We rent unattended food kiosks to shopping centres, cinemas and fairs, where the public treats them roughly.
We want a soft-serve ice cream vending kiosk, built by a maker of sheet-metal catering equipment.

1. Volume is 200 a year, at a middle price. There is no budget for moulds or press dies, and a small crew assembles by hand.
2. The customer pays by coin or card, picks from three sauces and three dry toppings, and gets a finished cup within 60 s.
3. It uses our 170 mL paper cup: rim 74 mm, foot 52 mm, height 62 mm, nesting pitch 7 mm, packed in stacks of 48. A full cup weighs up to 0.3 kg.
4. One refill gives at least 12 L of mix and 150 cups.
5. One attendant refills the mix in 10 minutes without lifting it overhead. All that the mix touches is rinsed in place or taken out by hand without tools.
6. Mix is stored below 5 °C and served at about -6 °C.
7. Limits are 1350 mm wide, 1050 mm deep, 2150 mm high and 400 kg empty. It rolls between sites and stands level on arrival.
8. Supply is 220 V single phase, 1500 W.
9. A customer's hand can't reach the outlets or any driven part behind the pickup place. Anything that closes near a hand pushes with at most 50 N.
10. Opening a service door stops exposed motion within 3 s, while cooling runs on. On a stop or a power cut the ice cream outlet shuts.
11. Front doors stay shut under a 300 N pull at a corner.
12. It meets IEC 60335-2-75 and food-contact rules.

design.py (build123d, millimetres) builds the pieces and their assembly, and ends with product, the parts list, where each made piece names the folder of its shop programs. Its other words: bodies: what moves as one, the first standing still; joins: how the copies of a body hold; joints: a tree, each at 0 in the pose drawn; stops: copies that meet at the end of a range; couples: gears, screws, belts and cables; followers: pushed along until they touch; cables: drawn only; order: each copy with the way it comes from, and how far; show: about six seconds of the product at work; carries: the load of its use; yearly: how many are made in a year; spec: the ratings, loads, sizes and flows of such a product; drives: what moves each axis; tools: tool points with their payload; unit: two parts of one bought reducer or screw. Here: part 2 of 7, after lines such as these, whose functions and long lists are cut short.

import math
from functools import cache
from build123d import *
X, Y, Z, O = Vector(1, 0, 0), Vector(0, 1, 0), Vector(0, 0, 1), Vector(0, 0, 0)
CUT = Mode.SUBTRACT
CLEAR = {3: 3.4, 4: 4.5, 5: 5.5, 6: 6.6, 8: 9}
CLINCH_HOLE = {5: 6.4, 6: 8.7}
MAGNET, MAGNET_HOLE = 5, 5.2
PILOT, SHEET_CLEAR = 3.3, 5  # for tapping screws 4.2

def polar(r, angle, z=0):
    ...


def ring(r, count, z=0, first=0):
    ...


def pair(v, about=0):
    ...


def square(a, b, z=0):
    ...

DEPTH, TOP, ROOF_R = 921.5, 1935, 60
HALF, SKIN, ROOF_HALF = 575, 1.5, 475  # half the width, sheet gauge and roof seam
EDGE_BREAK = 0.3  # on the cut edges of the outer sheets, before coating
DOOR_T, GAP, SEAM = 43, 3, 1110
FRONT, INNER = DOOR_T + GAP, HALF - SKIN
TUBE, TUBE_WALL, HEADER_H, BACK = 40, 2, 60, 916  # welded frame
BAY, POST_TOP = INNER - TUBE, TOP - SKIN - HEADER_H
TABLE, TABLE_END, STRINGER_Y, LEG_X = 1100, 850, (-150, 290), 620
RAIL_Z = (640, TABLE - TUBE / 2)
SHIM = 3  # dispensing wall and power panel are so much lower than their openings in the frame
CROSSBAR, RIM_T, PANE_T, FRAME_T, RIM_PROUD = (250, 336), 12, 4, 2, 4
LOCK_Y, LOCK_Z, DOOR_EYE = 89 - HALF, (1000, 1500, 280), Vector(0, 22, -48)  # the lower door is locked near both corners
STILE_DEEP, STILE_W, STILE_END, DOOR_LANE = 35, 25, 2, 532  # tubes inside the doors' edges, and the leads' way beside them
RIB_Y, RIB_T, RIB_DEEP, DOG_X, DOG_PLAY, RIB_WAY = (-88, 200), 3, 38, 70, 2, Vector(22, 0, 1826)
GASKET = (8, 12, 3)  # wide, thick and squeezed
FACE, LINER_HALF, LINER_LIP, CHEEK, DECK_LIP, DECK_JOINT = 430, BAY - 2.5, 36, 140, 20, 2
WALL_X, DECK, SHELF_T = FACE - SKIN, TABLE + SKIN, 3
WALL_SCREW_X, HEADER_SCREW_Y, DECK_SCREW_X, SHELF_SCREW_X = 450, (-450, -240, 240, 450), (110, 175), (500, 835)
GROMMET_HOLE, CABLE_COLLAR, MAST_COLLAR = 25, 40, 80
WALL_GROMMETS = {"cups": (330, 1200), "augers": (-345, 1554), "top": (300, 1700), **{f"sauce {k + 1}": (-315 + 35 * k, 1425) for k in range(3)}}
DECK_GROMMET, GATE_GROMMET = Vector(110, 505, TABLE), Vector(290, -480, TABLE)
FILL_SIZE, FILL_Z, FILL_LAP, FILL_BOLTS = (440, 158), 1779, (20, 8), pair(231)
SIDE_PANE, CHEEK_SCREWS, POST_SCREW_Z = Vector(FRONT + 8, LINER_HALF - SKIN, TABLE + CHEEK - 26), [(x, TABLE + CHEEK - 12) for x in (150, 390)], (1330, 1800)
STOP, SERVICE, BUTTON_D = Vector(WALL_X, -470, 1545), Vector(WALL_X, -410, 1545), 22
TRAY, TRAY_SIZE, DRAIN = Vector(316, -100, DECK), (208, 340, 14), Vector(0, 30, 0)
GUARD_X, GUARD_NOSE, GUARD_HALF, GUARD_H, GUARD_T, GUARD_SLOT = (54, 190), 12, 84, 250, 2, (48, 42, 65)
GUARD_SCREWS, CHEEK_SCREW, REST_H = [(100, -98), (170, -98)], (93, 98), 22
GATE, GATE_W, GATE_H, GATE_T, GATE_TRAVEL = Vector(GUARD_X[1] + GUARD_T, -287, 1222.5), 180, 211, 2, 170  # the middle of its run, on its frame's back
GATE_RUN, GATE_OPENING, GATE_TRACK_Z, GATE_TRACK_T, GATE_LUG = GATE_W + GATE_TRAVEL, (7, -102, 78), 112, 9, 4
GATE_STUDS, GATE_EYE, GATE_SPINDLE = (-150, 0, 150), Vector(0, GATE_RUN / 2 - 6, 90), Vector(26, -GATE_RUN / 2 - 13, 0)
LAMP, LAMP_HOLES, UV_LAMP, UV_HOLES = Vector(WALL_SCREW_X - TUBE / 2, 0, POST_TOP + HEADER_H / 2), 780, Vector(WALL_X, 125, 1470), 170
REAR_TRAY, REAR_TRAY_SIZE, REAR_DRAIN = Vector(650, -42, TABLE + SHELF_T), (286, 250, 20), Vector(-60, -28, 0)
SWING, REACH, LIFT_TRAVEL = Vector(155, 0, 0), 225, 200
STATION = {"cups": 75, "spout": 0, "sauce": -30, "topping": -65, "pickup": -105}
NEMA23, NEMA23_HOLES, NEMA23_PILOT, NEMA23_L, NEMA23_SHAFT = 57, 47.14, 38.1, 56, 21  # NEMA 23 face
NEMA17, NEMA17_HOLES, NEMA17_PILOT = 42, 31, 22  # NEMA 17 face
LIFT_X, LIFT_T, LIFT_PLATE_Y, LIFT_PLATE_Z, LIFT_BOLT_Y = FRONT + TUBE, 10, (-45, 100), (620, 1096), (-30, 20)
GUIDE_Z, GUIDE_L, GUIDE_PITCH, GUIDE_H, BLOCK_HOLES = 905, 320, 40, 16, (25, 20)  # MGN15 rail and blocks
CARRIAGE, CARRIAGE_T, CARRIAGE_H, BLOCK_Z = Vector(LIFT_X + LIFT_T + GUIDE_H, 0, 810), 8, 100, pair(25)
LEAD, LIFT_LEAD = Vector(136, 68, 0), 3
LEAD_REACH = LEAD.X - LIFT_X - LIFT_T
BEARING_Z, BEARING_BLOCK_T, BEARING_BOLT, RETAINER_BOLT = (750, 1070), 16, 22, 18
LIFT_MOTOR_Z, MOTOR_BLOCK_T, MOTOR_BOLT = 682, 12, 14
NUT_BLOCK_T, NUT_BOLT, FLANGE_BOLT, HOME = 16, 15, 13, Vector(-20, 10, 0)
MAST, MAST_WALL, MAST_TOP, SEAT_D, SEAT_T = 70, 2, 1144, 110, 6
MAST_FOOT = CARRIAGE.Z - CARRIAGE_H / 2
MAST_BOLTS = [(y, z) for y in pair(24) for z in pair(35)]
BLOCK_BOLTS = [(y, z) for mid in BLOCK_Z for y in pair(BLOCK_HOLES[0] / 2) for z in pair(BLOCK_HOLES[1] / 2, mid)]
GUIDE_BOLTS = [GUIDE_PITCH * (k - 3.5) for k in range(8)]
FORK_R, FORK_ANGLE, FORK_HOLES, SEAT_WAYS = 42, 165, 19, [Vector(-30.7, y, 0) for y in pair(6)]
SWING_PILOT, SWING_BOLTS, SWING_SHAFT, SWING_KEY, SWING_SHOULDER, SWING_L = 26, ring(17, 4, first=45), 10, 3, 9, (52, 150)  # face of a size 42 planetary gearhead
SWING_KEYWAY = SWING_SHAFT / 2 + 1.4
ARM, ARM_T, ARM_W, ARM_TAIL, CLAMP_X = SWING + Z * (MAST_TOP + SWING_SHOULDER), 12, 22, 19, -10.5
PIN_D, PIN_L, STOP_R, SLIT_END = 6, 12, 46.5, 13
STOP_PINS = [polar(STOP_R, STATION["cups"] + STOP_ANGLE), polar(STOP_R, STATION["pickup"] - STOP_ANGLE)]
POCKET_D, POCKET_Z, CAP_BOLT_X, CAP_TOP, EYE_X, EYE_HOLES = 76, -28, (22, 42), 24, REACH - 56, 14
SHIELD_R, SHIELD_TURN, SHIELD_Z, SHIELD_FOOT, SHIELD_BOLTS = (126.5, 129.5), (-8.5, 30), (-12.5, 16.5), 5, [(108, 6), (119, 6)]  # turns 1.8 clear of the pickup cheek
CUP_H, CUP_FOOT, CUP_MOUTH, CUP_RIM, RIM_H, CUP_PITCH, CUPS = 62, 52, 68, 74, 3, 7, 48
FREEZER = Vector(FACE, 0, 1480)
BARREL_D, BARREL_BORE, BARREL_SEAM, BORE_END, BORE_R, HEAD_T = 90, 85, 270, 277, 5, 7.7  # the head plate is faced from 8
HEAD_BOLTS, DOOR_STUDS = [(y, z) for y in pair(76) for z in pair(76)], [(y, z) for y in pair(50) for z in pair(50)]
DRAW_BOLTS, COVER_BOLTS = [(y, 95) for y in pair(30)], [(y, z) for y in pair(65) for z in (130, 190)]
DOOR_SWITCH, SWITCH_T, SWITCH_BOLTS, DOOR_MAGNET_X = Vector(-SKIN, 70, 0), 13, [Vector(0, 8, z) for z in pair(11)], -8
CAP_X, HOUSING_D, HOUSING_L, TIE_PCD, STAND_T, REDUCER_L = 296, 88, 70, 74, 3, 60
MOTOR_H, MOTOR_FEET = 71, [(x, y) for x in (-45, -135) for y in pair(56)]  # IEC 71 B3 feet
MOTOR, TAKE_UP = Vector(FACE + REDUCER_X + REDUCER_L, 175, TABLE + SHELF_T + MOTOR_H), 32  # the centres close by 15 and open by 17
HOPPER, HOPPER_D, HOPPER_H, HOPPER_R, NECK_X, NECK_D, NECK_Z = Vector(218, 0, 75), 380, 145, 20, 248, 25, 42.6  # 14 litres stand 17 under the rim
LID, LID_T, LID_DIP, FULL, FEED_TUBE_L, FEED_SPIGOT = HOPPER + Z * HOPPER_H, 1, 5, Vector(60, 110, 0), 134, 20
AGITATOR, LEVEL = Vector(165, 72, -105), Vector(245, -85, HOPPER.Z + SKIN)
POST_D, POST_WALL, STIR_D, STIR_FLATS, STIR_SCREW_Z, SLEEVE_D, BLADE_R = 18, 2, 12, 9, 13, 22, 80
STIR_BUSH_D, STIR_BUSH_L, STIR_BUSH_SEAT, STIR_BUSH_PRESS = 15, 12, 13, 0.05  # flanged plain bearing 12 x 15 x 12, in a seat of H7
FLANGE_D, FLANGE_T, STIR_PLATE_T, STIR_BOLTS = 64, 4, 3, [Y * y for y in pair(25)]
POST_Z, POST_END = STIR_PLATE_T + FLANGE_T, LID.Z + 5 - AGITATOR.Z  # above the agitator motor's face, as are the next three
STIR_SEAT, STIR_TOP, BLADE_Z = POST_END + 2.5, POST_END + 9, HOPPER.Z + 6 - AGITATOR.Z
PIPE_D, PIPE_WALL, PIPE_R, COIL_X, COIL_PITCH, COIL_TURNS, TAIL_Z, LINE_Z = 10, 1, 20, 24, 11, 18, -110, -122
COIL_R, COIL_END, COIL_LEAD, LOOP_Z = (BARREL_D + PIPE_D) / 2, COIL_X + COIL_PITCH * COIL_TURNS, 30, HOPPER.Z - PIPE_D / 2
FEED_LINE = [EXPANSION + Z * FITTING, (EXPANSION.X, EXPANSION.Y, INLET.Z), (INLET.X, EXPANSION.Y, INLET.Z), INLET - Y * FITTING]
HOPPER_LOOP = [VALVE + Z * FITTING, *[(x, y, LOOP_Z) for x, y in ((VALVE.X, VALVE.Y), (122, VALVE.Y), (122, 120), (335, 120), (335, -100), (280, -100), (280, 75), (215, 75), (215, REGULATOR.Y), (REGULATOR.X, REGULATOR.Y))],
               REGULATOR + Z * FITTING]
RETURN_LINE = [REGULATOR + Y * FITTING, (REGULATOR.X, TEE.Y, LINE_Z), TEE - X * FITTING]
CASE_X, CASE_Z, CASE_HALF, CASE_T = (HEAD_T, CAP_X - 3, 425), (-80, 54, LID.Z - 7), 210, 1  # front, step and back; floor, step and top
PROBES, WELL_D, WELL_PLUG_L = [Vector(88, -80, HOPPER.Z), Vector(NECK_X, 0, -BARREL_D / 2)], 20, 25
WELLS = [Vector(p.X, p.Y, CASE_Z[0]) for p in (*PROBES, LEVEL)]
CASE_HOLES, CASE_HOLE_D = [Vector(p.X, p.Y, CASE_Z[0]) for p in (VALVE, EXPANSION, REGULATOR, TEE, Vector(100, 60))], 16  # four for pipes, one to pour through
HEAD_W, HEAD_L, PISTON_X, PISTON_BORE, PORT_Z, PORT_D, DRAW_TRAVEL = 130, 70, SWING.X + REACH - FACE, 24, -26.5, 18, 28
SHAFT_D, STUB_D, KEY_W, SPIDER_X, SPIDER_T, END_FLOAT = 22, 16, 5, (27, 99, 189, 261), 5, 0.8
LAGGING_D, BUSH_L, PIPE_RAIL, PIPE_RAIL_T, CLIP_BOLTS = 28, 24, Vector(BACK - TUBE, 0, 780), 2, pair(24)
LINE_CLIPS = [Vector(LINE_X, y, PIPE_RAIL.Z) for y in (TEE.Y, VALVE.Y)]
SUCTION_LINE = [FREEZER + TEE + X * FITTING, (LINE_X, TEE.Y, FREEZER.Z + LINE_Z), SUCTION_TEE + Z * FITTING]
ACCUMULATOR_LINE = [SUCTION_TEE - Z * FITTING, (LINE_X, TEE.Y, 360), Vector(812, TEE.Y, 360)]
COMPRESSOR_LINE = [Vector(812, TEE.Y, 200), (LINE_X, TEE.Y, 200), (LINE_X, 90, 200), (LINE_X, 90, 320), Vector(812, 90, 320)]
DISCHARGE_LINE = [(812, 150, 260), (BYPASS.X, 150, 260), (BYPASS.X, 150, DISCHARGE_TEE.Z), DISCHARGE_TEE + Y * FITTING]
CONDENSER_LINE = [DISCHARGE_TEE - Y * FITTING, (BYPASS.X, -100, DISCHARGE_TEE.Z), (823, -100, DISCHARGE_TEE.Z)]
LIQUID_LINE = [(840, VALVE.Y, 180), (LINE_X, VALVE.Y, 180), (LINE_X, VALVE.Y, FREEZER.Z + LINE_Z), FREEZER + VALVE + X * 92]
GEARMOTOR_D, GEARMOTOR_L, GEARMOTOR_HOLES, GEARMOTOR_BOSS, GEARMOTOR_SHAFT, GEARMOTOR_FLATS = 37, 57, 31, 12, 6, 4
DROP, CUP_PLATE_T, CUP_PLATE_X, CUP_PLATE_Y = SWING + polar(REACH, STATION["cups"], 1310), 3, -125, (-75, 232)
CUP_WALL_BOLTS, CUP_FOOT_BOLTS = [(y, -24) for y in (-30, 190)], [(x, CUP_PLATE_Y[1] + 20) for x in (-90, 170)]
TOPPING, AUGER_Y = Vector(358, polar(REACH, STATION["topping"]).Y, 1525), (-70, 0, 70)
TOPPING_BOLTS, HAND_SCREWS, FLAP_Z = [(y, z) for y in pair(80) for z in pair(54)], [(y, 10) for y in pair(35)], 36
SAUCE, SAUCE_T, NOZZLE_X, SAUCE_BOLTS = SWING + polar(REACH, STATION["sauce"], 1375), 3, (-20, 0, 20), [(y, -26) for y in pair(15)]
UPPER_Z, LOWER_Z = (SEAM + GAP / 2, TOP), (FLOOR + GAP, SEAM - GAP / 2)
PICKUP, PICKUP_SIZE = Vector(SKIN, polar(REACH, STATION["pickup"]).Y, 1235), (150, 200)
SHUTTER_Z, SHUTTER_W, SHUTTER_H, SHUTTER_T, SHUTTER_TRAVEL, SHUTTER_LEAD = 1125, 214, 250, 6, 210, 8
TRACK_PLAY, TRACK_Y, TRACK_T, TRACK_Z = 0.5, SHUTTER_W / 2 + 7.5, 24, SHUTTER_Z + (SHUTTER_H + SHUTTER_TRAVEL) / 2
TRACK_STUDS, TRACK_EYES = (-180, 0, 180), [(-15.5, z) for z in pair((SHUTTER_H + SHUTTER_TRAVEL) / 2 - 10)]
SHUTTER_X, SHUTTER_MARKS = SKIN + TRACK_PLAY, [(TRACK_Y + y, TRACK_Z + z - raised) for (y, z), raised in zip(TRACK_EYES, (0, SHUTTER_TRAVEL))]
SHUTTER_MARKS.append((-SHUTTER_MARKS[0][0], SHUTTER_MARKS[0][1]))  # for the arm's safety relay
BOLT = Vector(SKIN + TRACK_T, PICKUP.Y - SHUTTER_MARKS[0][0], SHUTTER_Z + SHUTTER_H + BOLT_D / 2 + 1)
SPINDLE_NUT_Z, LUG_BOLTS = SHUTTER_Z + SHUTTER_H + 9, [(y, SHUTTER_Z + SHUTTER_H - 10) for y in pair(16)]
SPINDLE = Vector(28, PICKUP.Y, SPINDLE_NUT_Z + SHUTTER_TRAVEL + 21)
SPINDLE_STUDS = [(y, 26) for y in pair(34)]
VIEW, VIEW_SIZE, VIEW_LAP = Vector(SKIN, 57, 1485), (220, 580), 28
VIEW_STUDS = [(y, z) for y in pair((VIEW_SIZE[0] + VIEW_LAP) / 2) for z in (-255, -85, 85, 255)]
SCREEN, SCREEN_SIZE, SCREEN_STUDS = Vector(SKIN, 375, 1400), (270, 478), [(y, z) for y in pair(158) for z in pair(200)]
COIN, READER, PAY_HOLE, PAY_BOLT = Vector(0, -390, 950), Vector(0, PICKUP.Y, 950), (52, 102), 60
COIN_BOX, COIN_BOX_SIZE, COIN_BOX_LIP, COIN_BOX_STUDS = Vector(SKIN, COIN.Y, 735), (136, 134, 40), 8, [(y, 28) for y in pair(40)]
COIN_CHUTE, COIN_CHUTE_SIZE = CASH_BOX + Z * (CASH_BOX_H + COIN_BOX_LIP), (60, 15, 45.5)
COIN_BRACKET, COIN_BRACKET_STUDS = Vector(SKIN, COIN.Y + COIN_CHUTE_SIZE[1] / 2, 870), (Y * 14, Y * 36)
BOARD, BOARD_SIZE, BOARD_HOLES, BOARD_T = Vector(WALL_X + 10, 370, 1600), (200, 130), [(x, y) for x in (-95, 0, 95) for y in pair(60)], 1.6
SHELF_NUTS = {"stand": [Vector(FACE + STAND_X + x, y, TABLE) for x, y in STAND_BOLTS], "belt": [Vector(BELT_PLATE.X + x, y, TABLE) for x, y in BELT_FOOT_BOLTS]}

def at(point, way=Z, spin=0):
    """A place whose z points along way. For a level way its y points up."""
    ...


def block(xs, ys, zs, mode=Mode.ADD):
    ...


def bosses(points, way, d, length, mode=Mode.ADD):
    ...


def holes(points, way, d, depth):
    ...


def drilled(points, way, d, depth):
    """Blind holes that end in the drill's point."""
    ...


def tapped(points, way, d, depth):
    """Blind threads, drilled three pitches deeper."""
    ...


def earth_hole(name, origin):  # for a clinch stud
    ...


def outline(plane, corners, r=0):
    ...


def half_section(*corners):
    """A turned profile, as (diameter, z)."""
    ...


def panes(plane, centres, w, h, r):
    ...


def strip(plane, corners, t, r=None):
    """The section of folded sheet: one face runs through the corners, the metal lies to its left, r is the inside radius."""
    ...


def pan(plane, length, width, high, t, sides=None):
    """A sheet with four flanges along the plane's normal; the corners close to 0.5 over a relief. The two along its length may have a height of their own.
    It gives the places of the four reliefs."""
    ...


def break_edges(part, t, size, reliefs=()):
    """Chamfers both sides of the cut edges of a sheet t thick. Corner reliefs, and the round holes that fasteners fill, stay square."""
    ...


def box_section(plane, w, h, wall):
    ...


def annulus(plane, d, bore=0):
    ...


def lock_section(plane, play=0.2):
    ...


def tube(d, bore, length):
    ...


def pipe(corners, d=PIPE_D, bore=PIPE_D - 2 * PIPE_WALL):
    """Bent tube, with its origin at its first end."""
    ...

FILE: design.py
def make_lower_door(broken=EDGE_BREAK):
    foot, high = Z * LOWER_Z[0], LOWER_Z[1] - LOWER_Z[0]
    with BuildPart() as part:
        reliefs = pan(Plane((0, 0, high / 2), x_dir=Y, z_dir=X), 2 * HALF, high, DOOR_T, SKIN)
        # Cut-outs for locks, coin acceptor, card reader, coin chute and coin box
        for z in LOCK_Z[::2]:
            extrude(lock_section(Plane(at(Vector(0, LOCK_Y, z) - foot, X))), SKIN, mode=CUT)
        extrude(panes(Plane.YZ, [(p.Y, p.Z - foot.Z) for p in (COIN, READER)], *PAY_HOLE, 2), SKIN, mode=CUT)
        holes([p - foot + Z * z for p in (COIN, READER) for z in pair(PAY_BOLT)], X, 4, SKIN)
        holes([COIN_BOX - foot + (0, y, z) for y, z in COIN_BOX_STUDS], -X, 4, SKIN)
        holes([COIN_BRACKET - foot + p for p in COIN_BRACKET_STUDS], -X, 4, SKIN)
        earth_hole("lower door", foot)
        break_edges(part, SKIN, broken, reliefs)
    return part.part


UPPER_STUDS = {"track": [Vector(0, y, TRACK_Z + z) for y in pair(TRACK_Y, PICKUP.Y) for z in TRACK_STUDS],
               "spindle": [Vector(0, SPINDLE.Y + y, SPINDLE.Z + z) for y, z in SPINDLE_STUDS],
               "view": [Vector(0, VIEW.Y + y, VIEW.Z + z) for y, z in VIEW_STUDS],
               "screen": [Vector(0, SCREEN.Y + y, SCREEN.Z + z) for y, z in SCREEN_STUDS]}


def make_upper_door(broken=EDGE_BREAK):
    foot, high = Z * UPPER_Z[0], UPPER_Z[1] - UPPER_Z[0] - SKIN
    with BuildPart() as part:
        block((0, SKIN), pair(INNER), (5, high))
        fillet(part.edges().filter_by(Axis.X).group_by(Axis.Z)[-1], ROOF_R - SKIN)
        extrude(strip(Plane.XZ, [(0, 20), (0, 0), (DOOR_T, 0)], SKIN), INNER, both=True)
        # Pickup opening, viewing window, screen and lock
        for centre, size, r in ((PICKUP, PICKUP_SIZE, 15), (VIEW, VIEW_SIZE, 40), (SCREEN, SCREEN_SIZE, 3)):
            extrude(panes(Plane.YZ, [(centre.Y, centre.Z - foot.Z)], *size, r), SKIN, mode=CUT)
        extrude(lock_section(Plane(at(Vector(0, LOCK_Y, LOCK_Z[1]) - foot, X))), SKIN, mode=CUT)
        holes([p - foot for studs in UPPER_STUDS.values() for p in studs], X, 4, SKIN)
        earth_hole("upper door", foot)
        break_edges(part, SKIN, broken)
    return part.part


def make_door_rim(broken=EDGE_BREAK):
    high = UPPER_Z[1] - UPPER_Z[0]
    with BuildPart() as part:
        extrude(strip(Plane.YZ, [(HALF, 0), (HALF, high), (0, high)], SKIN, ROOF_R - SKIN), DOOR_T / 2, both=True)
        break_edges(part, SKIN, broken)
    return part.part


# ======== In the doors

def door_tube(length):
    with BuildPart() as part:
        for inset, mode in ((0, Mode.ADD), (SKIN, CUT)):
            extrude(panes(Plane.XY, [O], STILE_DEEP - 2 * inset, STILE_W - 2 * inset, 2 * SKIN - inset), length, mode=mode)
    return part.part


def make_upper_stile():
    """Welded to both skin and rim, it takes the hinges' pull, or the lock's, into the door's face."""
    return door_tube(UPPER_Z[1] - UPPER_Z[0] - ROOF_R - SKIN - STILE_END)


def make_lower_stile():
    """Two stiles and two rails make a closed frame inside the lower door."""
    return door_tube(LOWER_Z[1] - LOWER_Z[0] - 2 * (SKIN + STILE_END))


def make_door_rail():
    with BuildPart() as part:
        add(door_tube(2 * (INNER - STILE_W)))
        holes([(STILE_DEEP / 2, 0, 40)], -X, 6, SKIN)  # vent
    return part.part


def make_door_rib():
    """Stiffens the upper door. Its nose reaches under the header, so the door lifts off its hinges only when it is open."""
    low, high, nose = UPPER_Z[0] + SKIN - RIB_WAY.Z, TOP - SKIN - RIB_WAY.Z, POST_TOP - DOG_PLAY - RIB_WAY.Z
    end = RIB_DEEP - 10  # its ends clear the gasket
    with BuildPart() as part:
        extrude(outline(Plane.XZ, [(SKIN, low + 3), (SKIN + 3, low), (end, low), (RIB_DEEP, low + 14), (RIB_DEEP, -70), (DOG_X, 0), (DOG_X, nose - 4), (DOG_X - 10, nose), (RIB_DEEP, nose),
                                   (RIB_DEEP, high - 14), (end, high), (SKIN, high)], 1), RIB_T, dir=Y)
        holes([X * RIB_WAY.X], Y, GROMMET_HOLE, RIB_T)
    return part.part


def make_door_dog():
    """Reaches under the cross rail, and keeps the shut lower door on its hinges."""
    top, back = LOWER_Z[1] - SKIN - STILE_W - (TABLE - TUBE - DOG_PLAY), STILE_DEEP - 3
    with BuildPart() as part:
        extrude(outline(Plane.XZ, [(SKIN, -70), (12, -70), (DOG_X, -20), (DOG_X, -4), (DOG_X - 10, 0), (back, 0), (back, top), (SKIN, top)], 1), RIB_T, dir=Y)
    return part.part


def make_door_gasket():
    """A foam strip round the inside of the upper door's rim."""
    wide, thick, _ = GASKET
    with BuildPart() as part:
        for inset, mode in ((SKIN, Mode.ADD), (SKIN + wide, CUT)):
            with BuildSketch(Plane.YZ) as edge:
                Rectangle(2 * (HALF - inset), UPPER_Z[1] - UPPER_Z[0] - 2 * inset)
                fillet(edge.vertices().group_by(Axis.Y)[-1], ROOF_R - inset)
            extrude(amount=-thick, mode=mode)
    return part.part


def view_outline():
    return panes(Plane.YZ, [O], *[v + 2 * VIEW_LAP for v in VIEW_SIZE], 40)


def make_view_pane():
    with BuildPart() as part:
        extrude(view_outline(), PANE_T)
        holes([(0, y, z) for y, z in VIEW_STUDS], X, 7, PANE_T)  # room to expand
    return part.part


def make_view_frame():
    with BuildPart() as part:
        extrude(view_outline(), FRAME_T)
        extrude(panes(Plane.YZ, [O], *VIEW_SIZE, 40), FRAME_T, mode=CUT)
        holes([(0, y, z) for y, z in VIEW_STUDS], X, SHEET_CLEAR, FRAME_T)
    return part.part


def make_shutter():
    with BuildPart() as part:
        extrude(panes(Plane.YZ, [(0, SHUTTER_H / 2)], SHUTTER_W, SHUTTER_H, 4), SHUTTER_T)
        holes([(0, y, z - SHUTTER_Z) for y, z in LUG_BOLTS], X, 3, SHUTTER_T)
        holes([(0, y, z - SHUTTER_Z) for y, z in SHUTTER_MARKS], X, MAGNET_HOLE, SHUTTER_T)
    return part.part


def make_shutter_guide():
    """The closed ends of its rebate stop the shutter."""
    run, edge = SHUTTER_H + SHUTTER_TRAVEL, SHUTTER_W / 2 + TRACK_PLAY - TRACK_Y
    with BuildPart() as part:
        block((0, TRACK_T), (-24, 8), pair(run / 2 + 8))
        extrude(panes(Plane.YZ, [(edge - 20, 0)], 40, run, 3.5), SHUTTER_T + 2 * TRACK_PLAY, mode=CUT)
        holes([(0, 0, z) for z in TRACK_STUDS], X, CLEAR[4], TRACK_T)
        holes([(0, y, z) for y, z in (*TRACK_EYES, (TRACK_EYES[0][0], TRACK_Z - BOLT.Z))], X, 8, TRACK_T)  # sensors and bolt
    return part.part


def make_shutter_lug():
    back = SHUTTER_X + SHUTTER_T - SPINDLE.X
    with BuildPart() as part:
        extrude(strip(Plane.XZ, [(13, 0), (back, 0), (back, -27)], 2), 24, both=True)
        holes([O], -Z, 10.6, 2)
        with BuildSketch():  # the two screws of a Tr8 flange nut, on 16
            SlotCenterToCenter(16, CLEAR[3], rotation=90)
        extrude(amount=-2, mode=CUT)
        holes([(back, y, z - SPINDLE_NUT_Z) for y, z in LUG_BOLTS], X, CLEAR[3], 2)
    return part.part


def make_shutter_bracket():
    back = SKIN - SPINDLE.X
    with BuildPart() as part:
        extrude(strip(Plane.XZ, [(back, 40), (back, -2), (22, -2)], 2), 44, both=True)
        holes([O], -Z, NEMA17_PILOT + 0.3, 2)
        holes(square(NEMA17_HOLES, NEMA17_HOLES), -Z, CLEAR[3], 2)
        holes([(back, y, z) for y, z in SPINDLE_STUDS], X, CLEAR[4], 2)
    return part.part


def make_coin_box():
    """The cash box is lifted over its low rear lip, and slides out from under the chute."""
    deep, wide, high = COIN_BOX_SIZE
    with BuildPart() as part:
        pan(Plane((deep / 2, 0, 0)), *COIN_BOX_SIZE, 1)
        block((deep - 1.2, deep), pair(wide / 2), (COIN_BOX_LIP, high), CUT)
        holes([(0, y, z) for y, z in COIN_BOX_STUDS], X, CLEAR[4], 1)
    return part.part


def make_coin_chute():
    """Leads the coins on edge from the acceptor's outlet into the cash box's slot."""
    with BuildPart() as part:
        extrude(box_section(Plane.XY, *COIN_CHUTE_SIZE[:2], SKIN), COIN_CHUTE_SIZE[2])
    return part.part


def make_coin_bracket():
    with BuildPart() as part:
        extrude(strip(Plane.XY, [(0, 45), (0, 0), (COIN_CHUTE.X + 15, 0)], SKIN), 11, both=True)
        holes(COIN_BRACKET_STUDS, X, CLEAR[4], SKIN)
    return part.part


# ======== Serving chamber

WALL_NUTS = {"cups": [Vector(WALL_X, DROP.Y + y, DROP.Z + z) for y, z in CUP_WALL_BOLTS],
             "topping": [Vector(WALL_X, TOPPING.Y + y, TOPPING.Z + z) for y, z in TOPPING_BOLTS],
             "sauce": [Vector(WALL_X, SAUCE.Y + y, SAUCE.Z + z) for y, z in SAUCE_BOLTS],
             "fill": [Vector(WALL_X, y, FILL_Z + 40) for y in FILL_BOLTS]}
WALL_PILOTS = {"cover": [Vector(WALL_X, y, FREEZER.Z + z) for y, z in COVER_BOLTS],
               "uv": [UV_LAMP + Z * z for z in pair(UV_HOLES / 2)]}
DECK_NUTS = {"cups": [Vector(DROP.X + x, DROP.Y + y, TABLE) for x, y in CUP_FOOT_BOLTS],
             "guard": [Vector(x, PICKUP.Y + y, TABLE) for x, y in (*GUARD_SCREWS, CHEEK_SCREW)]}
REST = SWING + polar(REACH, STATION["pickup"], DECK)


def make_dispensing_wall():
    foot, high = Vector(WALL_X, 0, TABLE), POST_TOP - SHIM - TABLE
    with BuildPart() as part:
        pan(Plane((0, 0, high / 2), x_dir=Y, z_dir=X), 2 * LINER_HALF, high, LINER_LIP, SKIN)
        extrude(panes(Plane.YZ, [(0, FREEZER.Z - TABLE)], HEAD_W + 4, HEAD_W + 4, 14), SKIN, mode=CUT)
        extrude(panes(Plane.YZ, [(0, FILL_Z - TABLE)], *FILL_SIZE, 8), SKIN, mode=CUT)
        holes([(0, y, FREEZER.Z - TABLE + z) for y, z in HEAD_BOLTS + DRAW_BOLTS], X, CLEAR[5], SKIN)
        holes([FREEZER + DOOR_SWITCH + p - foot for p in SWITCH_BOLTS], X, CLEAR[4], SKIN)
        holes([p - foot for nuts in WALL_NUTS.values() for p in nuts], X, CLINCH_HOLE[5], SKIN)
        holes([p - foot for pilots in WALL_PILOTS.values() for p in pilots], X, PILOT, SKIN)
        holes([(0, y, z - TABLE) for y, z in WALL_GROMMETS.values()], X, GROMMET_HOLE, SKIN)
        holes([STOP - foot, SERVICE - foot], X, BUTTON_D + 0.3, SKIN)  # IEC 60947-5-1 cut-outs
        holes([(0, BOARD.Y + y, BOARD.Z + z - TABLE) for y, z in BOARD_HOLES], X, 4.2, SKIN)
        holes([(WALL_SCREW_X - WALL_X, y, 0) for y in STRINGER_Y], Z, SHEET_CLEAR, SKIN)
        holes([(WALL_SCREW_X - WALL_X, y, high) for y in HEADER_SCREW_Y], -Z, SHEET_CLEAR, SKIN)
        earth_hole("wall", foot)
    return part.part


def make_fill_cover():
    """Two thumb screws free it, to reach the hopper's lid, feed tube and stirrer from the front."""
    with BuildPart() as part:
        extrude(panes(Plane.YZ, [O], *[v + 2 * lap for v, lap in zip(FILL_SIZE, FILL_LAP)], 8), -SKIN)
        holes([p - (WALL_X, 0, FILL_Z) for p in WALL_NUTS["fill"]], -X, CLEAR[5], SKIN)
    return part.part


def make_side_pane():
    """Closes the chamber's side, from inside the deck's cheek up between the headers."""
    step, back, under, top = LIFT_X + 2 - SIDE_PANE.X, WALL_X - 1 - SIDE_PANE.X, POST_TOP - 2 - SIDE_PANE.Z, TOP - 5 - SIDE_PANE.Z
    with BuildPart() as part:
        extrude(outline(Plane.XZ, [(0, 0), (back, 0), (back, top), (step, top), (step, under), (0, under)], 3), PANE_T / 2, both=True)
        holes([(x - SIDE_PANE.X, -PANE_T / 2, z - SIDE_PANE.Z) for x, z in CHEEK_SCREWS + [(FRONT + TUBE / 2, z) for z in POST_SCREW_Z]], Y, 5.5, PANE_T)
    return part.part


def make_deck():  # a pan whose corners are closed by TIG
    mast = SWING + Z * TABLE
    with BuildPart() as part:
        pan(Plane(((FRONT + WALL_X - DECK_JOINT) / 2 - mast.X, 0, 0), x_dir=Y, z_dir=Z), 2 * LINER_HALF, WALL_X - DECK_JOINT - FRONT, CHEEK, SKIN, DECK_LIP)
        extrude(panes(Plane.XY, [O], MAST + 5, MAST + 5, 2), SKIN, mode=CUT)
        holes([(x - mast.X, y, 0) for x in DECK_SCREW_X for y in STRINGER_Y], Z, SHEET_CLEAR, SKIN)
        holes([p - mast for nuts in DECK_NUTS.values() for p in nuts], Z, CLINCH_HOLE[5], SKIN)
        holes([DECK_GROMMET - mast, GATE_GROMMET - mast], Z, GROMMET_HOLE, SKIN)
        holes([TRAY + DRAIN - mast], -Z, 24, SKIN)
        holes([REST - mast], -Z, CLEAR[5], SKIN)
        holes([Vector(x, -LINER_HALF, z) - mast for x, z in CHEEK_SCREWS], Y, PILOT, 2 * LINER_HALF)
        earth_hole("deck", mast)
    return part.part


def make_mast_collar():
    with BuildPart() as part:
        extrude(box_section(Plane.XY, MAST_COLLAR, MAST_COLLAR, MAST_WALL), DECK_LIP)
    return part.part


def make_cable_collar():
    return tube(CABLE_COLLAR, CABLE_COLLAR - 2 * SKIN, DECK_LIP)


def make_deck_seal():
    with BuildPart() as part:
        block((-DECK_JOINT, 0), pair(LINER_HALF - 2 * SKIN), (-8, 0))
    return part.part


def make_shelf():
    left, right = STRINGER_Y[0] - 28, STRINGER_Y[1] + 28
    with BuildPart() as part:
        extrude(strip(Plane.YZ, [(right, -25), (right, SHELF_T), (left, SHELF_T), (left, -25)], SHELF_T), 370, dir=-X)
        holes([(x - TABLE_END, y, 0) for x in SHELF_SCREW_X for y in STRINGER_Y], Z, 4.8, SHELF_T)
        holes([p - (TABLE_END, 0, TABLE) for nuts in SHELF_NUTS.values() for p in nuts], Z, CLINCH_HOLE[5], SHELF_T)
        holes([REAR_TRAY + REAR_DRAIN - (TABLE_END, 0, TABLE)], -Z, 24, SHELF_T)
        with BuildSketch():  # the motor slides in these slots to tension the belt
            with Locations(*[(MOTOR.X + x - TABLE_END, MOTOR.Y + y) for x, y in MOTOR_FEET]):
                SlotCenterToCenter(2 * TAKE_UP, CLEAR[6], rotation=90)
        extrude(amount=SHELF_T, mode=CUT)
    return part.part


def make_pickup_guard():
    """A box round the pickup place, between shutter and gate. Its nose reaches over the deck's lip into the door."""
    corners = [(GUARD_HALF, GUARD_H - 24), (GUARD_HALF, GUARD_H), (-GUARD_HALF, GUARD_H)]
    with BuildPart() as part:
        extrude(strip(Plane.YZ, [*corners, (-GUARD_HALF, GUARD_T), (-GUARD_HALF - 26, GUARD_T)], GUARD_T), GUARD_X[1] - GUARD_X[0], dir=X)
        extrude(strip(Plane.YZ, [*corners, (-GUARD_HALF, DECK_LIP)], GUARD_T), GUARD_X[0] - GUARD_NOSE, dir=-X)
        holes([(x - GUARD_X[0], y, 0) for x, y in GUARD_SCREWS], Z, CLEAR[5], GUARD_T)
    return part.part


def make_pickup_cheek():
    """The box's second side. The arm swings into its slot, whose edge stops a hand that pulls the pocket up."""
    (end, low, high), long, top, wall = GUARD_SLOT, GUARD_X[1] - GUARD_X[0], GUARD_H - 6, (GUARD_HALF, GUARD_HALF + GUARD_T)
    with BuildPart() as part:
        extrude(strip(Plane.YZ, [(GUARD_HALF, top), (GUARD_HALF, 0), (GUARD_HALF + 26, 0)], GUARD_T), long, dir=X)
        block((GUARD_NOSE - GUARD_X[0], 0), wall, (DECK_LIP, top))
        extrude(panes(Plane.XZ.offset(-GUARD_HALF), [(long, (low + high) / 2)], 2 * (long - end), high - low, 2), GUARD_T, dir=Y, mode=CUT)
        holes([Vector(CHEEK_SCREW) - X * GUARD_X[0]], Z, CLEAR[5], GUARD_T)
    return part.part


def make_gate_frame():
    """The box's back, with the opening that the cup comes in by; its flange carries the gate's motor."""
    (edge, low, high), end, half = GATE_OPENING, GATE_RUN / 2 + 8, NEMA17 / 2 + 4
    with BuildPart() as part:
        extrude(strip(Plane.XY.offset(DECK - GATE.Z), [(-GUARD_T, end), (-GUARD_T, GATE_SPINDLE.Y), (GATE_SPINDLE.X + half, GATE_SPINDLE.Y)], GUARD_T), GUARD_H, dir=Z)
        extrude(panes(Plane.YZ, [(end, (low + high) / 2)], 2 * (end - edge), high - low, 6), -GUARD_T, mode=CUT)
        holes([(0, y, z) for y in GATE_STUDS for z in pair(GATE_TRACK_Z)], -X, 4, GUARD_T)
        holes([GATE_EYE], -X, 8, GUARD_T)
        holes([GATE_SPINDLE], Y, NEMA17_PILOT + 0.3, GUARD_T)
        holes([GATE_SPINDLE + (p.X, 0, p.Y) for p in square(NEMA17_HOLES, NEMA17_HOLES)], Y, CLEAR[3], GUARD_T)
    return part.part


def make_gate():
    """Closes the box behind the cup before the shutter opens; its lug takes the screw's nut."""
    lug, nut_x = GATE_LUG, GATE_SPINDLE.X
    with BuildPart() as part:
        extrude(panes(Plane.YZ.offset(TRACK_PLAY), [(GATE_W / 2, 0)], GATE_W, GATE_H, 4), GATE_T)
        block((0, 2 * GATE_T), (0, lug + 3 * GATE_T), pair(22), CUT)
        extrude(strip(Plane.XY, [(TRACK_PLAY, 20), (TRACK_PLAY, lug), (nut_x + 13, lug)], GATE_T), 20, both=True)
        holes([(nut_x, lug, 0)], Y, 10.6, GATE_T)
        with BuildSketch(Plane.XZ.offset(-lug)):  # the two screws of a Tr8 flange nut, on 16
            with Locations((nut_x, 0)):
                SlotCenterToCenter(16, CLEAR[3], rotation=90)
        extrude(amount=-GATE_T, mode=CUT)
    return part.part


def make_gate_guide():
    """The closed ends of its rebate stop the gate."""
    edge = GATE_H / 2 + TRACK_PLAY - GATE_TRACK_Z
    with BuildPart() as part:
        block((0, GATE_TRACK_T), pair(GATE_RUN / 2 + 8), (-12, 8))
        extrude(panes(Plane.YZ, [(0, edge - 20)], GATE_RUN, 40, 3.5), GATE_T + 2 * TRACK_PLAY, mode=CUT)
        holes([Y * y for y in GATE_STUDS], X, CLEAR[4], GATE_TRACK_T)
    return part.part


def make_arm_rest():
    """Stands 1.5 under the pocket at the pickup place, and takes a leaning hand off the swing motor's shaft."""
    with BuildPart() as part:
        revolve(half_section((0, 0), (58, 0), (58, REST_H - 3), (52, REST_H), (0, REST_H)), Axis.Z)
        tapped([O], Z, 5, 13)
    return part.part


def make_drip_tray():  # its corners are closed by TIG
    with BuildPart() as part:
        pan(Plane.XY, *TRAY_SIZE, 1)
        holes([DRAIN], Z, 16.1, 1)
    return part.part


def make_rear_tray():  # takes what drips from the valves, the bearing housing and each hole of the foam case, and what the shaft seal weeps; its corners are closed by TIG
    with BuildPart() as part:
        pan(Plane.XY, *REAR_TRAY_SIZE, 1)
        holes([REAR_DRAIN], Z, 16.1, 1)
    return part.part


def make_drip_grid():
    w, high = TRAY_SIZE[0] / 2 - 3, TRAY_SIZE[2] - 2
    with BuildPart() as part:
        extrude(strip(Plane.XZ, [(w, 0), (w, high), (-w, high), (-w, 0)], 1), TRAY_SIZE[1] / 2 - 3, both=True)
        with BuildSketch(Plane.XY.offset(high)):
            with GridLocations(28, 28, 6, 11):
                Circle(6)
        extrude(amount=-1, mode=CUT)
    return part.part


def make_drain_spigot():
    with BuildPart() as part:
        revolve(half_section((13, 0), (15.9, 0), (15.9, 1), (18, 1), (18, 24), (16, 24), (16, 32), (18, 32), (15, 40), (13, 40)), Axis.Z)  # barb for a hose of 16
    return part.part


# ======== Lift and swing arm

LIFT_FIXINGS = [*[(y, BEARING_Z[0] - BEARING_BLOCK_T / 2) for y in pair(BEARING_BOLT, LEAD.Y)], *[(y, BEARING_Z[1] + BEARING_BLOCK_T / 2) for y in pair(BEARING_BOLT, LEAD.Y)],
                *[(y, LIFT_MOTOR_Z + MOTOR_BLOCK_T / 2) for y in pair(MOTOR_BOLT, LEAD.Y)]]

def make_lift_plate():
    with BuildPart() as part:
        block((0, LIFT_T), LIFT_PLATE_Y, [z - GUIDE_Z for z in LIFT_PLATE_Z])
        fillet(part.edges().filter_by(Axis.X), 5)
        holes([(0, y, z - GUIDE_Z) for y in LIFT_BOLT_Y for z in RAIL_Z], X, 6, LIFT_T)
        holes([(0, 0, z) for z in GUIDE_BOLTS], X, 3, LIFT_T)
        with Locations(*[at((0, y, z - GUIDE_Z), -X) for y, z in LIFT_FIXINGS]):
            CounterSinkHole(CLEAR[5] / 2, 5.6, counter_sink_angle=90)
    return part.part


def make_bearing_block():
    with BuildPart() as part:
        block((-LEAD_REACH, 18), pair(30), (-BEARING_BLOCK_T, 0))
        fillet(part.edges().filter_by(Axis.Z).group_by(Axis.X)[-1], 6)
        holes([O], -Z, 22, 7)  # 608 seat, H7
        holes([O], -Z, 18, BEARING_BLOCK_T)
        holes([(0, y, 0) for y in pair(RETAINER_BOLT)], -Z, 3, BEARING_BLOCK_T)
        holes([HOME], -Z, 8, BEARING_BLOCK_T)
        tapped([(-LEAD_REACH, y, -BEARING_BLOCK_T / 2) for y in pair(BEARING_BOLT)], X, 5, 12)
        chamfer(part.edges().filter_by(GeomType.CIRCLE).filter_by(lambda e: abs(e.radius - 11) < 0.01).sort_by(Axis.Z)[-1], 0.4)
    return part.part


def make_bearing_retainer():
    with BuildPart() as part:
        extrude(panes(Plane.XY, [O], 26, 2 * RETAINER_BOLT + 12, 5), 2)
        holes([O], Z, 18, 2)
        holes([(0, y, 0) for y in pair(RETAINER_BOLT)], Z, CLEAR[3], 2)
    return part.part


def make_motor_block():
    with BuildPart() as part:
        block((-LEAD_REACH, 31), pair(31), (0, MOTOR_BLOCK_T))
        fillet(part.edges().filter_by(Axis.Z).group_by(Axis.X)[-1], 6)
        holes([O], Z, NEMA23_PILOT + 0.1, MOTOR_BLOCK_T)
        chamfer(part.edges().filter_by(GeomType.CIRCLE).group_by(SortBy.RADIUS)[-1].sort_by(Axis.Z)[0], 0.4)
        holes(square(NEMA23_HOLES, NEMA23_HOLES), Z, CLEAR[4], MOTOR_BLOCK_T)
        tapped([(-LEAD_REACH, y, MOTOR_BLOCK_T / 2) for y in pair(MOTOR_BOLT)], X, 5, 12)
    return part.part


def make_carriage():
    with BuildPart() as part:
        block((0, CARRIAGE_T), (-MAST / 2, LEAD.Y + NUT_BOLT + 8), pair(CARRIAGE_H / 2))
        fillet(part.edges().filter_by(Axis.X), 4)
        with Locations(*[at((CARRIAGE_T, y, z), X) for y, z in BLOCK_BOLTS]):
            CounterBoreHole(CLEAR[3] / 2, 3.25, 3.5)
        holes([(0, y, z) for y, z in MAST_BOLTS], X, 5, CARRIAGE_T)
        holes([(0, y, 0) for y in pair(NUT_BOLT, LEAD.Y)], X, CLEAR[5], CARRIAGE_T)
    return part.part


def make_nut_block():
    back = CARRIAGE.X + CARRIAGE_T - LEAD.X
    with BuildPart() as part:
        block((back, 20), pair(NUT_BOLT + 7), pair(NUT_BLOCK_T / 2))
        fillet(part.edges().filter_by(Axis.Z).group_by(Axis.X)[-1], 6)
        holes([Z * NUT_BLOCK_T / 2], -Z, 18.5, NUT_BLOCK_T)
        holes([polar(FLANGE_BOLT, a, NUT_BLOCK_T / 2) for a in pair(45)], -Z, 4, NUT_BLOCK_T)
        tapped([(back, y, 0) for y in pair(NUT_BOLT)], X, 5, 10)
    return part.part


def make_mast():
    with BuildPart() as part:
        extrude(box_section(Plane.XY, MAST, MAST, MAST_WALL), MAST_TOP - MAST_FOOT)
        holes([(-MAST / 2, y, CARRIAGE_H / 2 + z) for y, z in MAST_BOLTS], X, CLEAR[5], MAST_WALL)
        holes([(MAST / 2, y, CARRIAGE_H / 2 + z) for y, z in MAST_BOLTS], -X, 12, MAST_WALL)  # screws and driver pass here
    return part.part


FORK = Pos(polar(FORK_R, FORK_ANGLE)) * Rot(0, 0, FORK_ANGLE)
FORK_BOLTS = [(FORK * Pos(0, y)).position for y in pair(FORK_HOLES / 2)]


def make_motor_seat():
    with BuildPart() as part:
        extrude(annulus(Plane.XY, SEAT_D, SWING_PILOT + 0.3), SEAT_T)
        holes(SWING_BOLTS + SEAT_WAYS, Z, CLEAR[4], SEAT_T)
        holes(STOP_PINS, Z, PIN_D, SEAT_T)
        holes(FORK_BOLTS, Z, 3, SEAT_T)
    return part.part


def make_arm():
    with BuildPart() as part:
        with BuildSketch() as plan:
            with Locations(((REACH - ARM_TAIL) / 2, 0)):
                RectangleRounded(REACH + ARM_TAIL, ARM_W, 3)
            with Locations((REACH, 0)):
                Circle(POCKET_D / 2 + 6)
            fillet(plan.vertices().filter_by_position(Axis.X, REACH / 2, REACH), 12)
            with Locations((REACH, 0)):
                Circle(POCKET_D / 2, mode=CUT)
        extrude(amount=ARM_T)
        chamfer(part.faces().sort_by(Axis.Z)[-1].inner_wires()[0].edges(), 0.5)
        holes([O], Z, SWING_SHAFT, ARM_T)
        block(pair(SWING_KEY / 2), (0, SWING_KEYWAY), (0, ARM_T), CUT)  # DIN 6885 keyway
        extrude(panes(Plane.XY, [(SLIT_END - 20, 0)], 40, 3.4, 1.5), ARM_T, mode=CUT)  # the clamp's slit runs on past the bore
        holes([(REACH + POCKET_D / 2 - 1, 0, ARM_T / 2)], X, 4, 8)  # the pocket's set screw
        holes([(CLAMP_X, 0, ARM_T / 2)], Y, CLEAR[4], ARM_W / 2)
        holes([(CLAMP_X, 0, ARM_T / 2)], -Y, 4, ARM_W / 2)
        holes([(x, 0, 0) for x in CAP_BOLT_X], Z, 4, ARM_T)
        holes([(x, 0, 0) for x in pair(EYE_HOLES / 2, EYE_X)], Z, 3, ARM_T)
        tapped([(x, y, 0) for x, y in SHIELD_BOLTS], Z, 4, 8)
    return part.part


def make_cup_pocket():
    top, d = ARM_T + 3, POCKET_D
    mouth = CUP_FOOT + 1 + (CUP_MOUTH - CUP_FOOT) * (top - 2 - POCKET_Z - 3) / (CUP_H - RIM_H)
    with BuildPart() as part:
        revolve(half_section((40, POCKET_Z), (CUP_FOOT + 8, POCKET_Z), (d - 6, -1), (d - 2, -1), (d - 0.2, 0), (d - 0.2, ARM_T), (d + 8, ARM_T), (d + 8, top),
                             (mouth + 5, top), (mouth, top - 2), (CUP_FOOT + 1, POCKET_Z + 3), (40, POCKET_Z + 3)), Axis.Z)
        holes([(0, 0, -7)], -X, 8, d)  # the cup sensor looks through here
        drilled([(d / 2 - 0.1, 0, ARM_T / 2)], -X, 4.2, 3)  # a set screw's tip keeps it from turning and lifting
    return part.part


def make_arm_shield():
    """Stands behind the pickup cheek's slot, beside and under the arm. It is an arc round the swing's axis, so it never meets the cheek."""
    (near, far), (first, last), (low, high) = SHIELD_R, SHIELD_TURN, SHIELD_Z
    with BuildPart() as part:
        revolve(Rot(0, 0, first) * half_section((2 * near, low), (2 * far, low), (2 * far, high), (2 * near, high)), Axis.Z, last - first)
        block((near - 2, far + 2), pair(ARM_W / 2 + 0.3), (0, high), CUT)
        block((near - 2, far + 2), (-8.5, -1), (-8, 0), CUT)  # for the cup sensor's lead
        block((SHIELD_BOLTS[0][0] - 5, near + 1), (1, ARM_W / 2), (-SHIELD_FOOT, 0))
        holes([(x, y, 0) for x, y in SHIELD_BOLTS], -Z, CLEAR[4], SHIELD_FOOT)
    return part.part


def make_splash_cap():
    d = SEAT_D + 3
    with BuildPart() as part:
        revolve(half_section((0, CAP_TOP), (d + 4, CAP_TOP), (d + 4, -7), (d, -7), (d, CAP_TOP - 2), (0, CAP_TOP - 2)), Axis.Z)
        fillet(part.edges().group_by(Axis.Z)[-1], 3)
        block((0, d), pair(ARM_W / 2 + 0.5), (-7, ARM_T + 0.3), CUT)
        block((d / 2 - 3, d), (-ARM_W / 2 - 0.5, -5.5), (0, ARM_T + 6), CUT)  # for the cup sensor's lead
        bosses([(x, 0, ARM_T) for x in CAP_BOLT_X], Z, 11, CAP_TOP - ARM_T - 1)
        holes([(x, 0, 0) for x in CAP_BOLT_X], Z, CLEAR[4], CAP_TOP)
        vane = half_section((2 * FORK_R - 1.6, 5), (2 * FORK_R + 1.6, 5), (2 * FORK_R + 1.6, CAP_TOP - 1), (2 * FORK_R - 1.6, CAP_TOP - 1))
        revolve(Rot(0, 0, FORK_ANGLE - STATION["cups"] - 12) * vane, Axis.Z, 16)  # breaks the home sensor's beam at the cup station
    return part.part


# ======== Freezer, whose turned pieces have z along the cylinder and y up

def make_cylinder():
    """Head plate, rear cap and neck are welded to it right through, under argon. Only then is the bore honed across the seams, and the head plate faced."""
    with BuildPart() as part:
        extrude(annulus(Plane.XY.offset(HEAD_T), BARREL_D, BARREL_BORE), BARREL_SEAM - HEAD_T)
        holes([(0, 0, NECK_X)], Y, NECK_D, BARREL_D)
    return part.part


def make_head_plate():
    with BuildPart() as part:
        extrude(panes(Plane.YZ, [(0, 12)], 172, 196, 8), HEAD_T)
        holes([O], X, BARREL_BORE, HEAD_T)
        holes([Y * DOOR_SWITCH.Y + p for p in SWITCH_BOLTS], X, 4, HEAD_T)
        holes([(0, y, z) for y, z in HEAD_BOLTS + DRAW_BOLTS], X, 5, HEAD_T)
        holes([(0, y, z) for y, z in DOOR_STUDS], X, 8, HEAD_T)
    return part.part


def make_rear_cap():
    """A cup with a round corner, butt-welded to the cylinder. The shaft seal's lip runs on its floor."""
    seam, floor = BARREL_SEAM - CAP_X, BORE_END - CAP_X
    with BuildPart() as part:
        revolve(half_section((BARREL_BORE, seam), (BARREL_D, seam), (BARREL_D, -14), (HOUSING_D, -13), (HOUSING_D, 0), (49.9, 0), (49.9, 2.5), (48.9, 3),
                             (SHAFT_D + 1, 3), (SHAFT_D + 1, floor + 0.5), (SHAFT_D + 2, floor), (BARREL_BORE, floor)), Axis.Z)
        fillet(part.edges().filter_by(GeomType.CIRCLE).filter_by(lambda e: abs(2 * e.radius - BARREL_BORE) < 0.01).sort_by(Axis.Z)[-1], BORE_R)
        tapped(ring(TIE_PCD / 2, 4, first=45), -Z, 6, 11)
    return part.part


def make_feed_neck():
    return tube(NECK_D, NECK_D - 3, HOPPER.Z + SKIN - NECK_Z)


def make_feed_tube():
    """Mix runs in at the side hole and draws air down the tube. It is pulled by hand to prime, drain and wash."""
    with BuildPart() as part:
        revolve(half_section((17, -FEED_SPIGOT), (NECK_D - 4.4, -FEED_SPIGOT), (NECK_D - 3.4, 1 - FEED_SPIGOT), (NECK_D - 3.4, 0), (NECK_D, 0), (NECK_D, FEED_TUBE_L), (17, FEED_TUBE_L)), Axis.Z)
        holes([(0, 0, 5)], -X, 4, NECK_D)
    return part.part


def make_hopper():
    """A spun bowl, with no seam or corner for milk to stay in."""
    with BuildPart() as part:
        revolve(strip(Plane.XZ, [(0, 0), (HOPPER_D / 2, 0), (HOPPER_D / 2, HOPPER_H)], SKIN, HOPPER_R - SKIN), Axis.Z)
        for p, d in ((X * NECK_X, NECK_D), (AGITATOR, POST_D), (LEVEL, 8.2)):
            holes([(p.X - HOPPER.X, p.Y, 0)], Z, d, SKIN)
    return part.part


def gearmotor_holes(centre, way, across, t):
    holes([centre], way, GEARMOTOR_BOSS + 0.3, t)
    holes([Vector(centre) + across * v for v in pair(GEARMOTOR_HOLES / 2)], way, CLEAR[3], t)


def make_hopper_lid():
    """Dips into the bowl, so that spray runs back inside. It carries the spray head and the probe that stops the filling at 14 litres."""
    r = HOPPER_D / 2 - 2
    with BuildPart() as part:
        revolve(strip(Plane.XZ, [(0, -LID_DIP), (r - 3, -LID_DIP), (r, 0), (r + 10, 0)], LID_T, 2), Axis.Z)
        for p, d in ((O, 16.5), (FULL, 8.2), (AGITATOR - HOPPER, SLEEVE_D + 3)):
            holes([(p.X, p.Y, -LID_DIP)], Z, d, LID_T)
    return part.part


def make_agitator_post():
    """Welded through the hopper's floor. It ends above rim and lid, so nothing runs down it and the shaft in it needs no seal."""
    with BuildPart() as part:
        extrude(annulus(Plane.XY, POST_D, POST_D - 2 * POST_WALL), POST_END - POST_Z)
        holes([Z * (POST_END - POST_Z)], -Z, STIR_BUSH_D, STIR_BUSH_SEAT)  # reamed for the bush
        holes([Z * (STIR_SCREW_Z - POST_Z)], Y, 5, POST_D)  # the shaft's set screw is reached here, under the foam case
    return part.part


def make_agitator_flange():
    with BuildPart() as part:
        extrude(annulus(Plane.XY, FLANGE_D, POST_D - 2 * POST_WALL), FLANGE_T)
        holes([X * x for x in pair(GEARMOTOR_HOLES / 2)], Z, 6.6, FLANGE_T)  # room for the motor's screw heads
        holes(STIR_BOLTS, Z, 4, FLANGE_T)
    return part.part


def make_agitator_plate():
    """Two screws from below hold it; it comes down with the motor."""
    with BuildPart() as part:
        extrude(annulus(Plane.XY, FLANGE_D), STIR_PLATE_T)
        gearmotor_holes(O, Z, X, STIR_PLATE_T)
        holes(STIR_BOLTS, Z, CLEAR[4], STIR_PLATE_T)
    return part.part


def make_agitator_shaft():
    with BuildPart() as part:
        revolve(half_section((0, 3), (STIR_D - 1, 3), (STIR_D, 3.5), (STIR_D, STIR_TOP - 1), (STIR_D - 2, STIR_TOP), (0, STIR_TOP)), Axis.Z)
        drilled([Z * 3], Z, GEARMOTOR_SHAFT + 0.1, 15)
        holes([Z * STIR_SCREW_Z], Y, 4, STIR_D)
        for side in (-1, 1):
            block(pair(STIR_D), (side * STIR_FLATS / 2, side * STIR_D), (STIR_SEAT, STIR_TOP), CUT)
    return part.part


def make_agitator_cap():
    """Drops over the shaft's two flats; cap, sleeve and blade lift off by hand as one."""
    with BuildPart() as part:
        extrude(annulus(Plane.XY, SLEEVE_D), STIR_PLATE_T)
        with BuildSketch():
            Circle(STIR_D / 2 + 0.15)
            Rectangle(2 * STIR_D, STIR_FLATS + 0.3, mode=Mode.INTERSECT)
        extrude(amount=STIR_PLATE_T, mode=CUT)
    return part.part


def make_agitator_sleeve():
    return tube(SLEEVE_D, SLEEVE_D - 2 * SKIN, STIR_SEAT - BLADE_Z + 1)


def make_agitator_blade():
    with BuildPart() as part:
        extrude(strip(Plane.XZ, [(-BLADE_R, 25), (-BLADE_R, 0), (BLADE_R, 0), (BLADE_R, 25)], 2), 16, both=True)
        holes([O], Z, SLEEVE_D + 0.2, 2)
    return part.part


def make_evaporator_coil():
    """Close-wound and bedded in solder: about 48 W/K, or 900 W between -25 and -6 C."""
    section = annulus(Plane.XZ.shift_origin((COIL_R, 0, 0)), PIPE_D, PIPE_D - 2 * PIPE_WALL)
    with BuildPart() as turn:
        with BuildLine() as path:
            Helix(COIL_PITCH, COIL_PITCH, COIL_R)
        sweep(section, path.wire(), is_frenet=True)
    with BuildPart() as part:
        extrude(section, COIL_LEAD, dir=-Y)
        with Locations(*[Z * COIL_PITCH * k for k in range(COIL_TURNS)]):
            add(turn.part)
        extrude(Pos(Z * COIL_PITCH * COIL_TURNS) * section, -TAIL_Z, dir=Y)
    return part.part


def make_hopper_coil():
    return pipe(HOPPER_LOOP)


def make_feed_line():
    return pipe(FEED_LINE)


def make_return_line():
    return pipe(RETURN_LINE)


def make_suction_line():
    return pipe(SUCTION_LINE)


def make_accumulator_line():
    return pipe(ACCUMULATOR_LINE)


def make_compressor_line():
    return pipe(COMPRESSOR_LINE)


def make_discharge_line():
    return pipe(DISCHARGE_LINE)


def make_condenser_line():
    return pipe(CONDENSER_LINE)


def make_liquid_line():
    return pipe(LIQUID_LINE)


def make_pipe_rail():
    """Holds both long lines half way up."""
    with BuildPart() as part:
        extrude(strip(Plane.XZ, [(-20, -25), (0, -25), (0, 25), (-20, 25)], PIPE_RAIL_T), INNER - 8, both=True)
        holes([Y * y for y in pair(BAY + TUBE / 2)], -X, SHEET_CLEAR, PIPE_RAIL_T)
        holes([Y * (p.Y + y) for p in LINE_CLIPS for y in CLIP_BOLTS], -X, PILOT, PIPE_RAIL_T)
    return part.part


def make_case_trough():
    """Floor and sides of the vapour-tight case in which cylinder, hopper and both coils are foamed."""
    (front, step, back), (floor, ledge, top), w = CASE_X, CASE_Z, CASE_HALF
    with BuildPart() as part:
        extrude(strip(Plane.YZ.offset(front), [(-w, top), (-w, floor), (w, floor), (w, top)], CASE_T), back - front, dir=X)
        block((step, back), pair(w), (floor, ledge), CUT)
        holes(WELLS, Z, WELL_D, CASE_T)
        holes(CASE_HOLES, Z, CASE_HOLE_D, CASE_T)
        holes([(AGITATOR.X, AGITATOR.Y, floor)], Z, POST_D + 0.2, CASE_T)
    return part.part


def make_case_front():
    with BuildPart() as part:
        block((0, CASE_T), pair(CASE_HALF - CASE_T), (CASE_Z[0] + CASE_T, CASE_Z[2]))
        fillet(part.edges().filter_by(Axis.X).group_by(Axis.Z)[0], CASE_T)
        holes([O], X, BARREL_D + 30, CASE_T)
        holes([(0, y, z) for y, z in HEAD_BOLTS], X, 7, CASE_T)  # room for the screws' tips
    return part.part


def make_case_back():
    """Steps forward under the hopper, so that the bearing housing stays outside the foam."""
    (_, step, back), (floor, ledge, top) = CASE_X, CASE_Z
    with BuildPart() as part:
        extrude(strip(Plane.XZ, [(step, floor + CASE_T), (step, ledge), (back, ledge), (back, top)], CASE_T), CASE_HALF - CASE_T, both=True)
        fillet(part.edges().filter_by(Axis.X).group_by(Axis.Z)[0], CASE_T)
        holes([X * step], -X, HOUSING_D + 0.4, CASE_T)
    return part.part


def make_case_top():
    with BuildPart() as part:
        block(CASE_X[::2], pair(CASE_HALF), (0, CASE_T))
        holes([X * HOPPER.X], Z, HOPPER_D + 0.2, CASE_T)
    return part.part
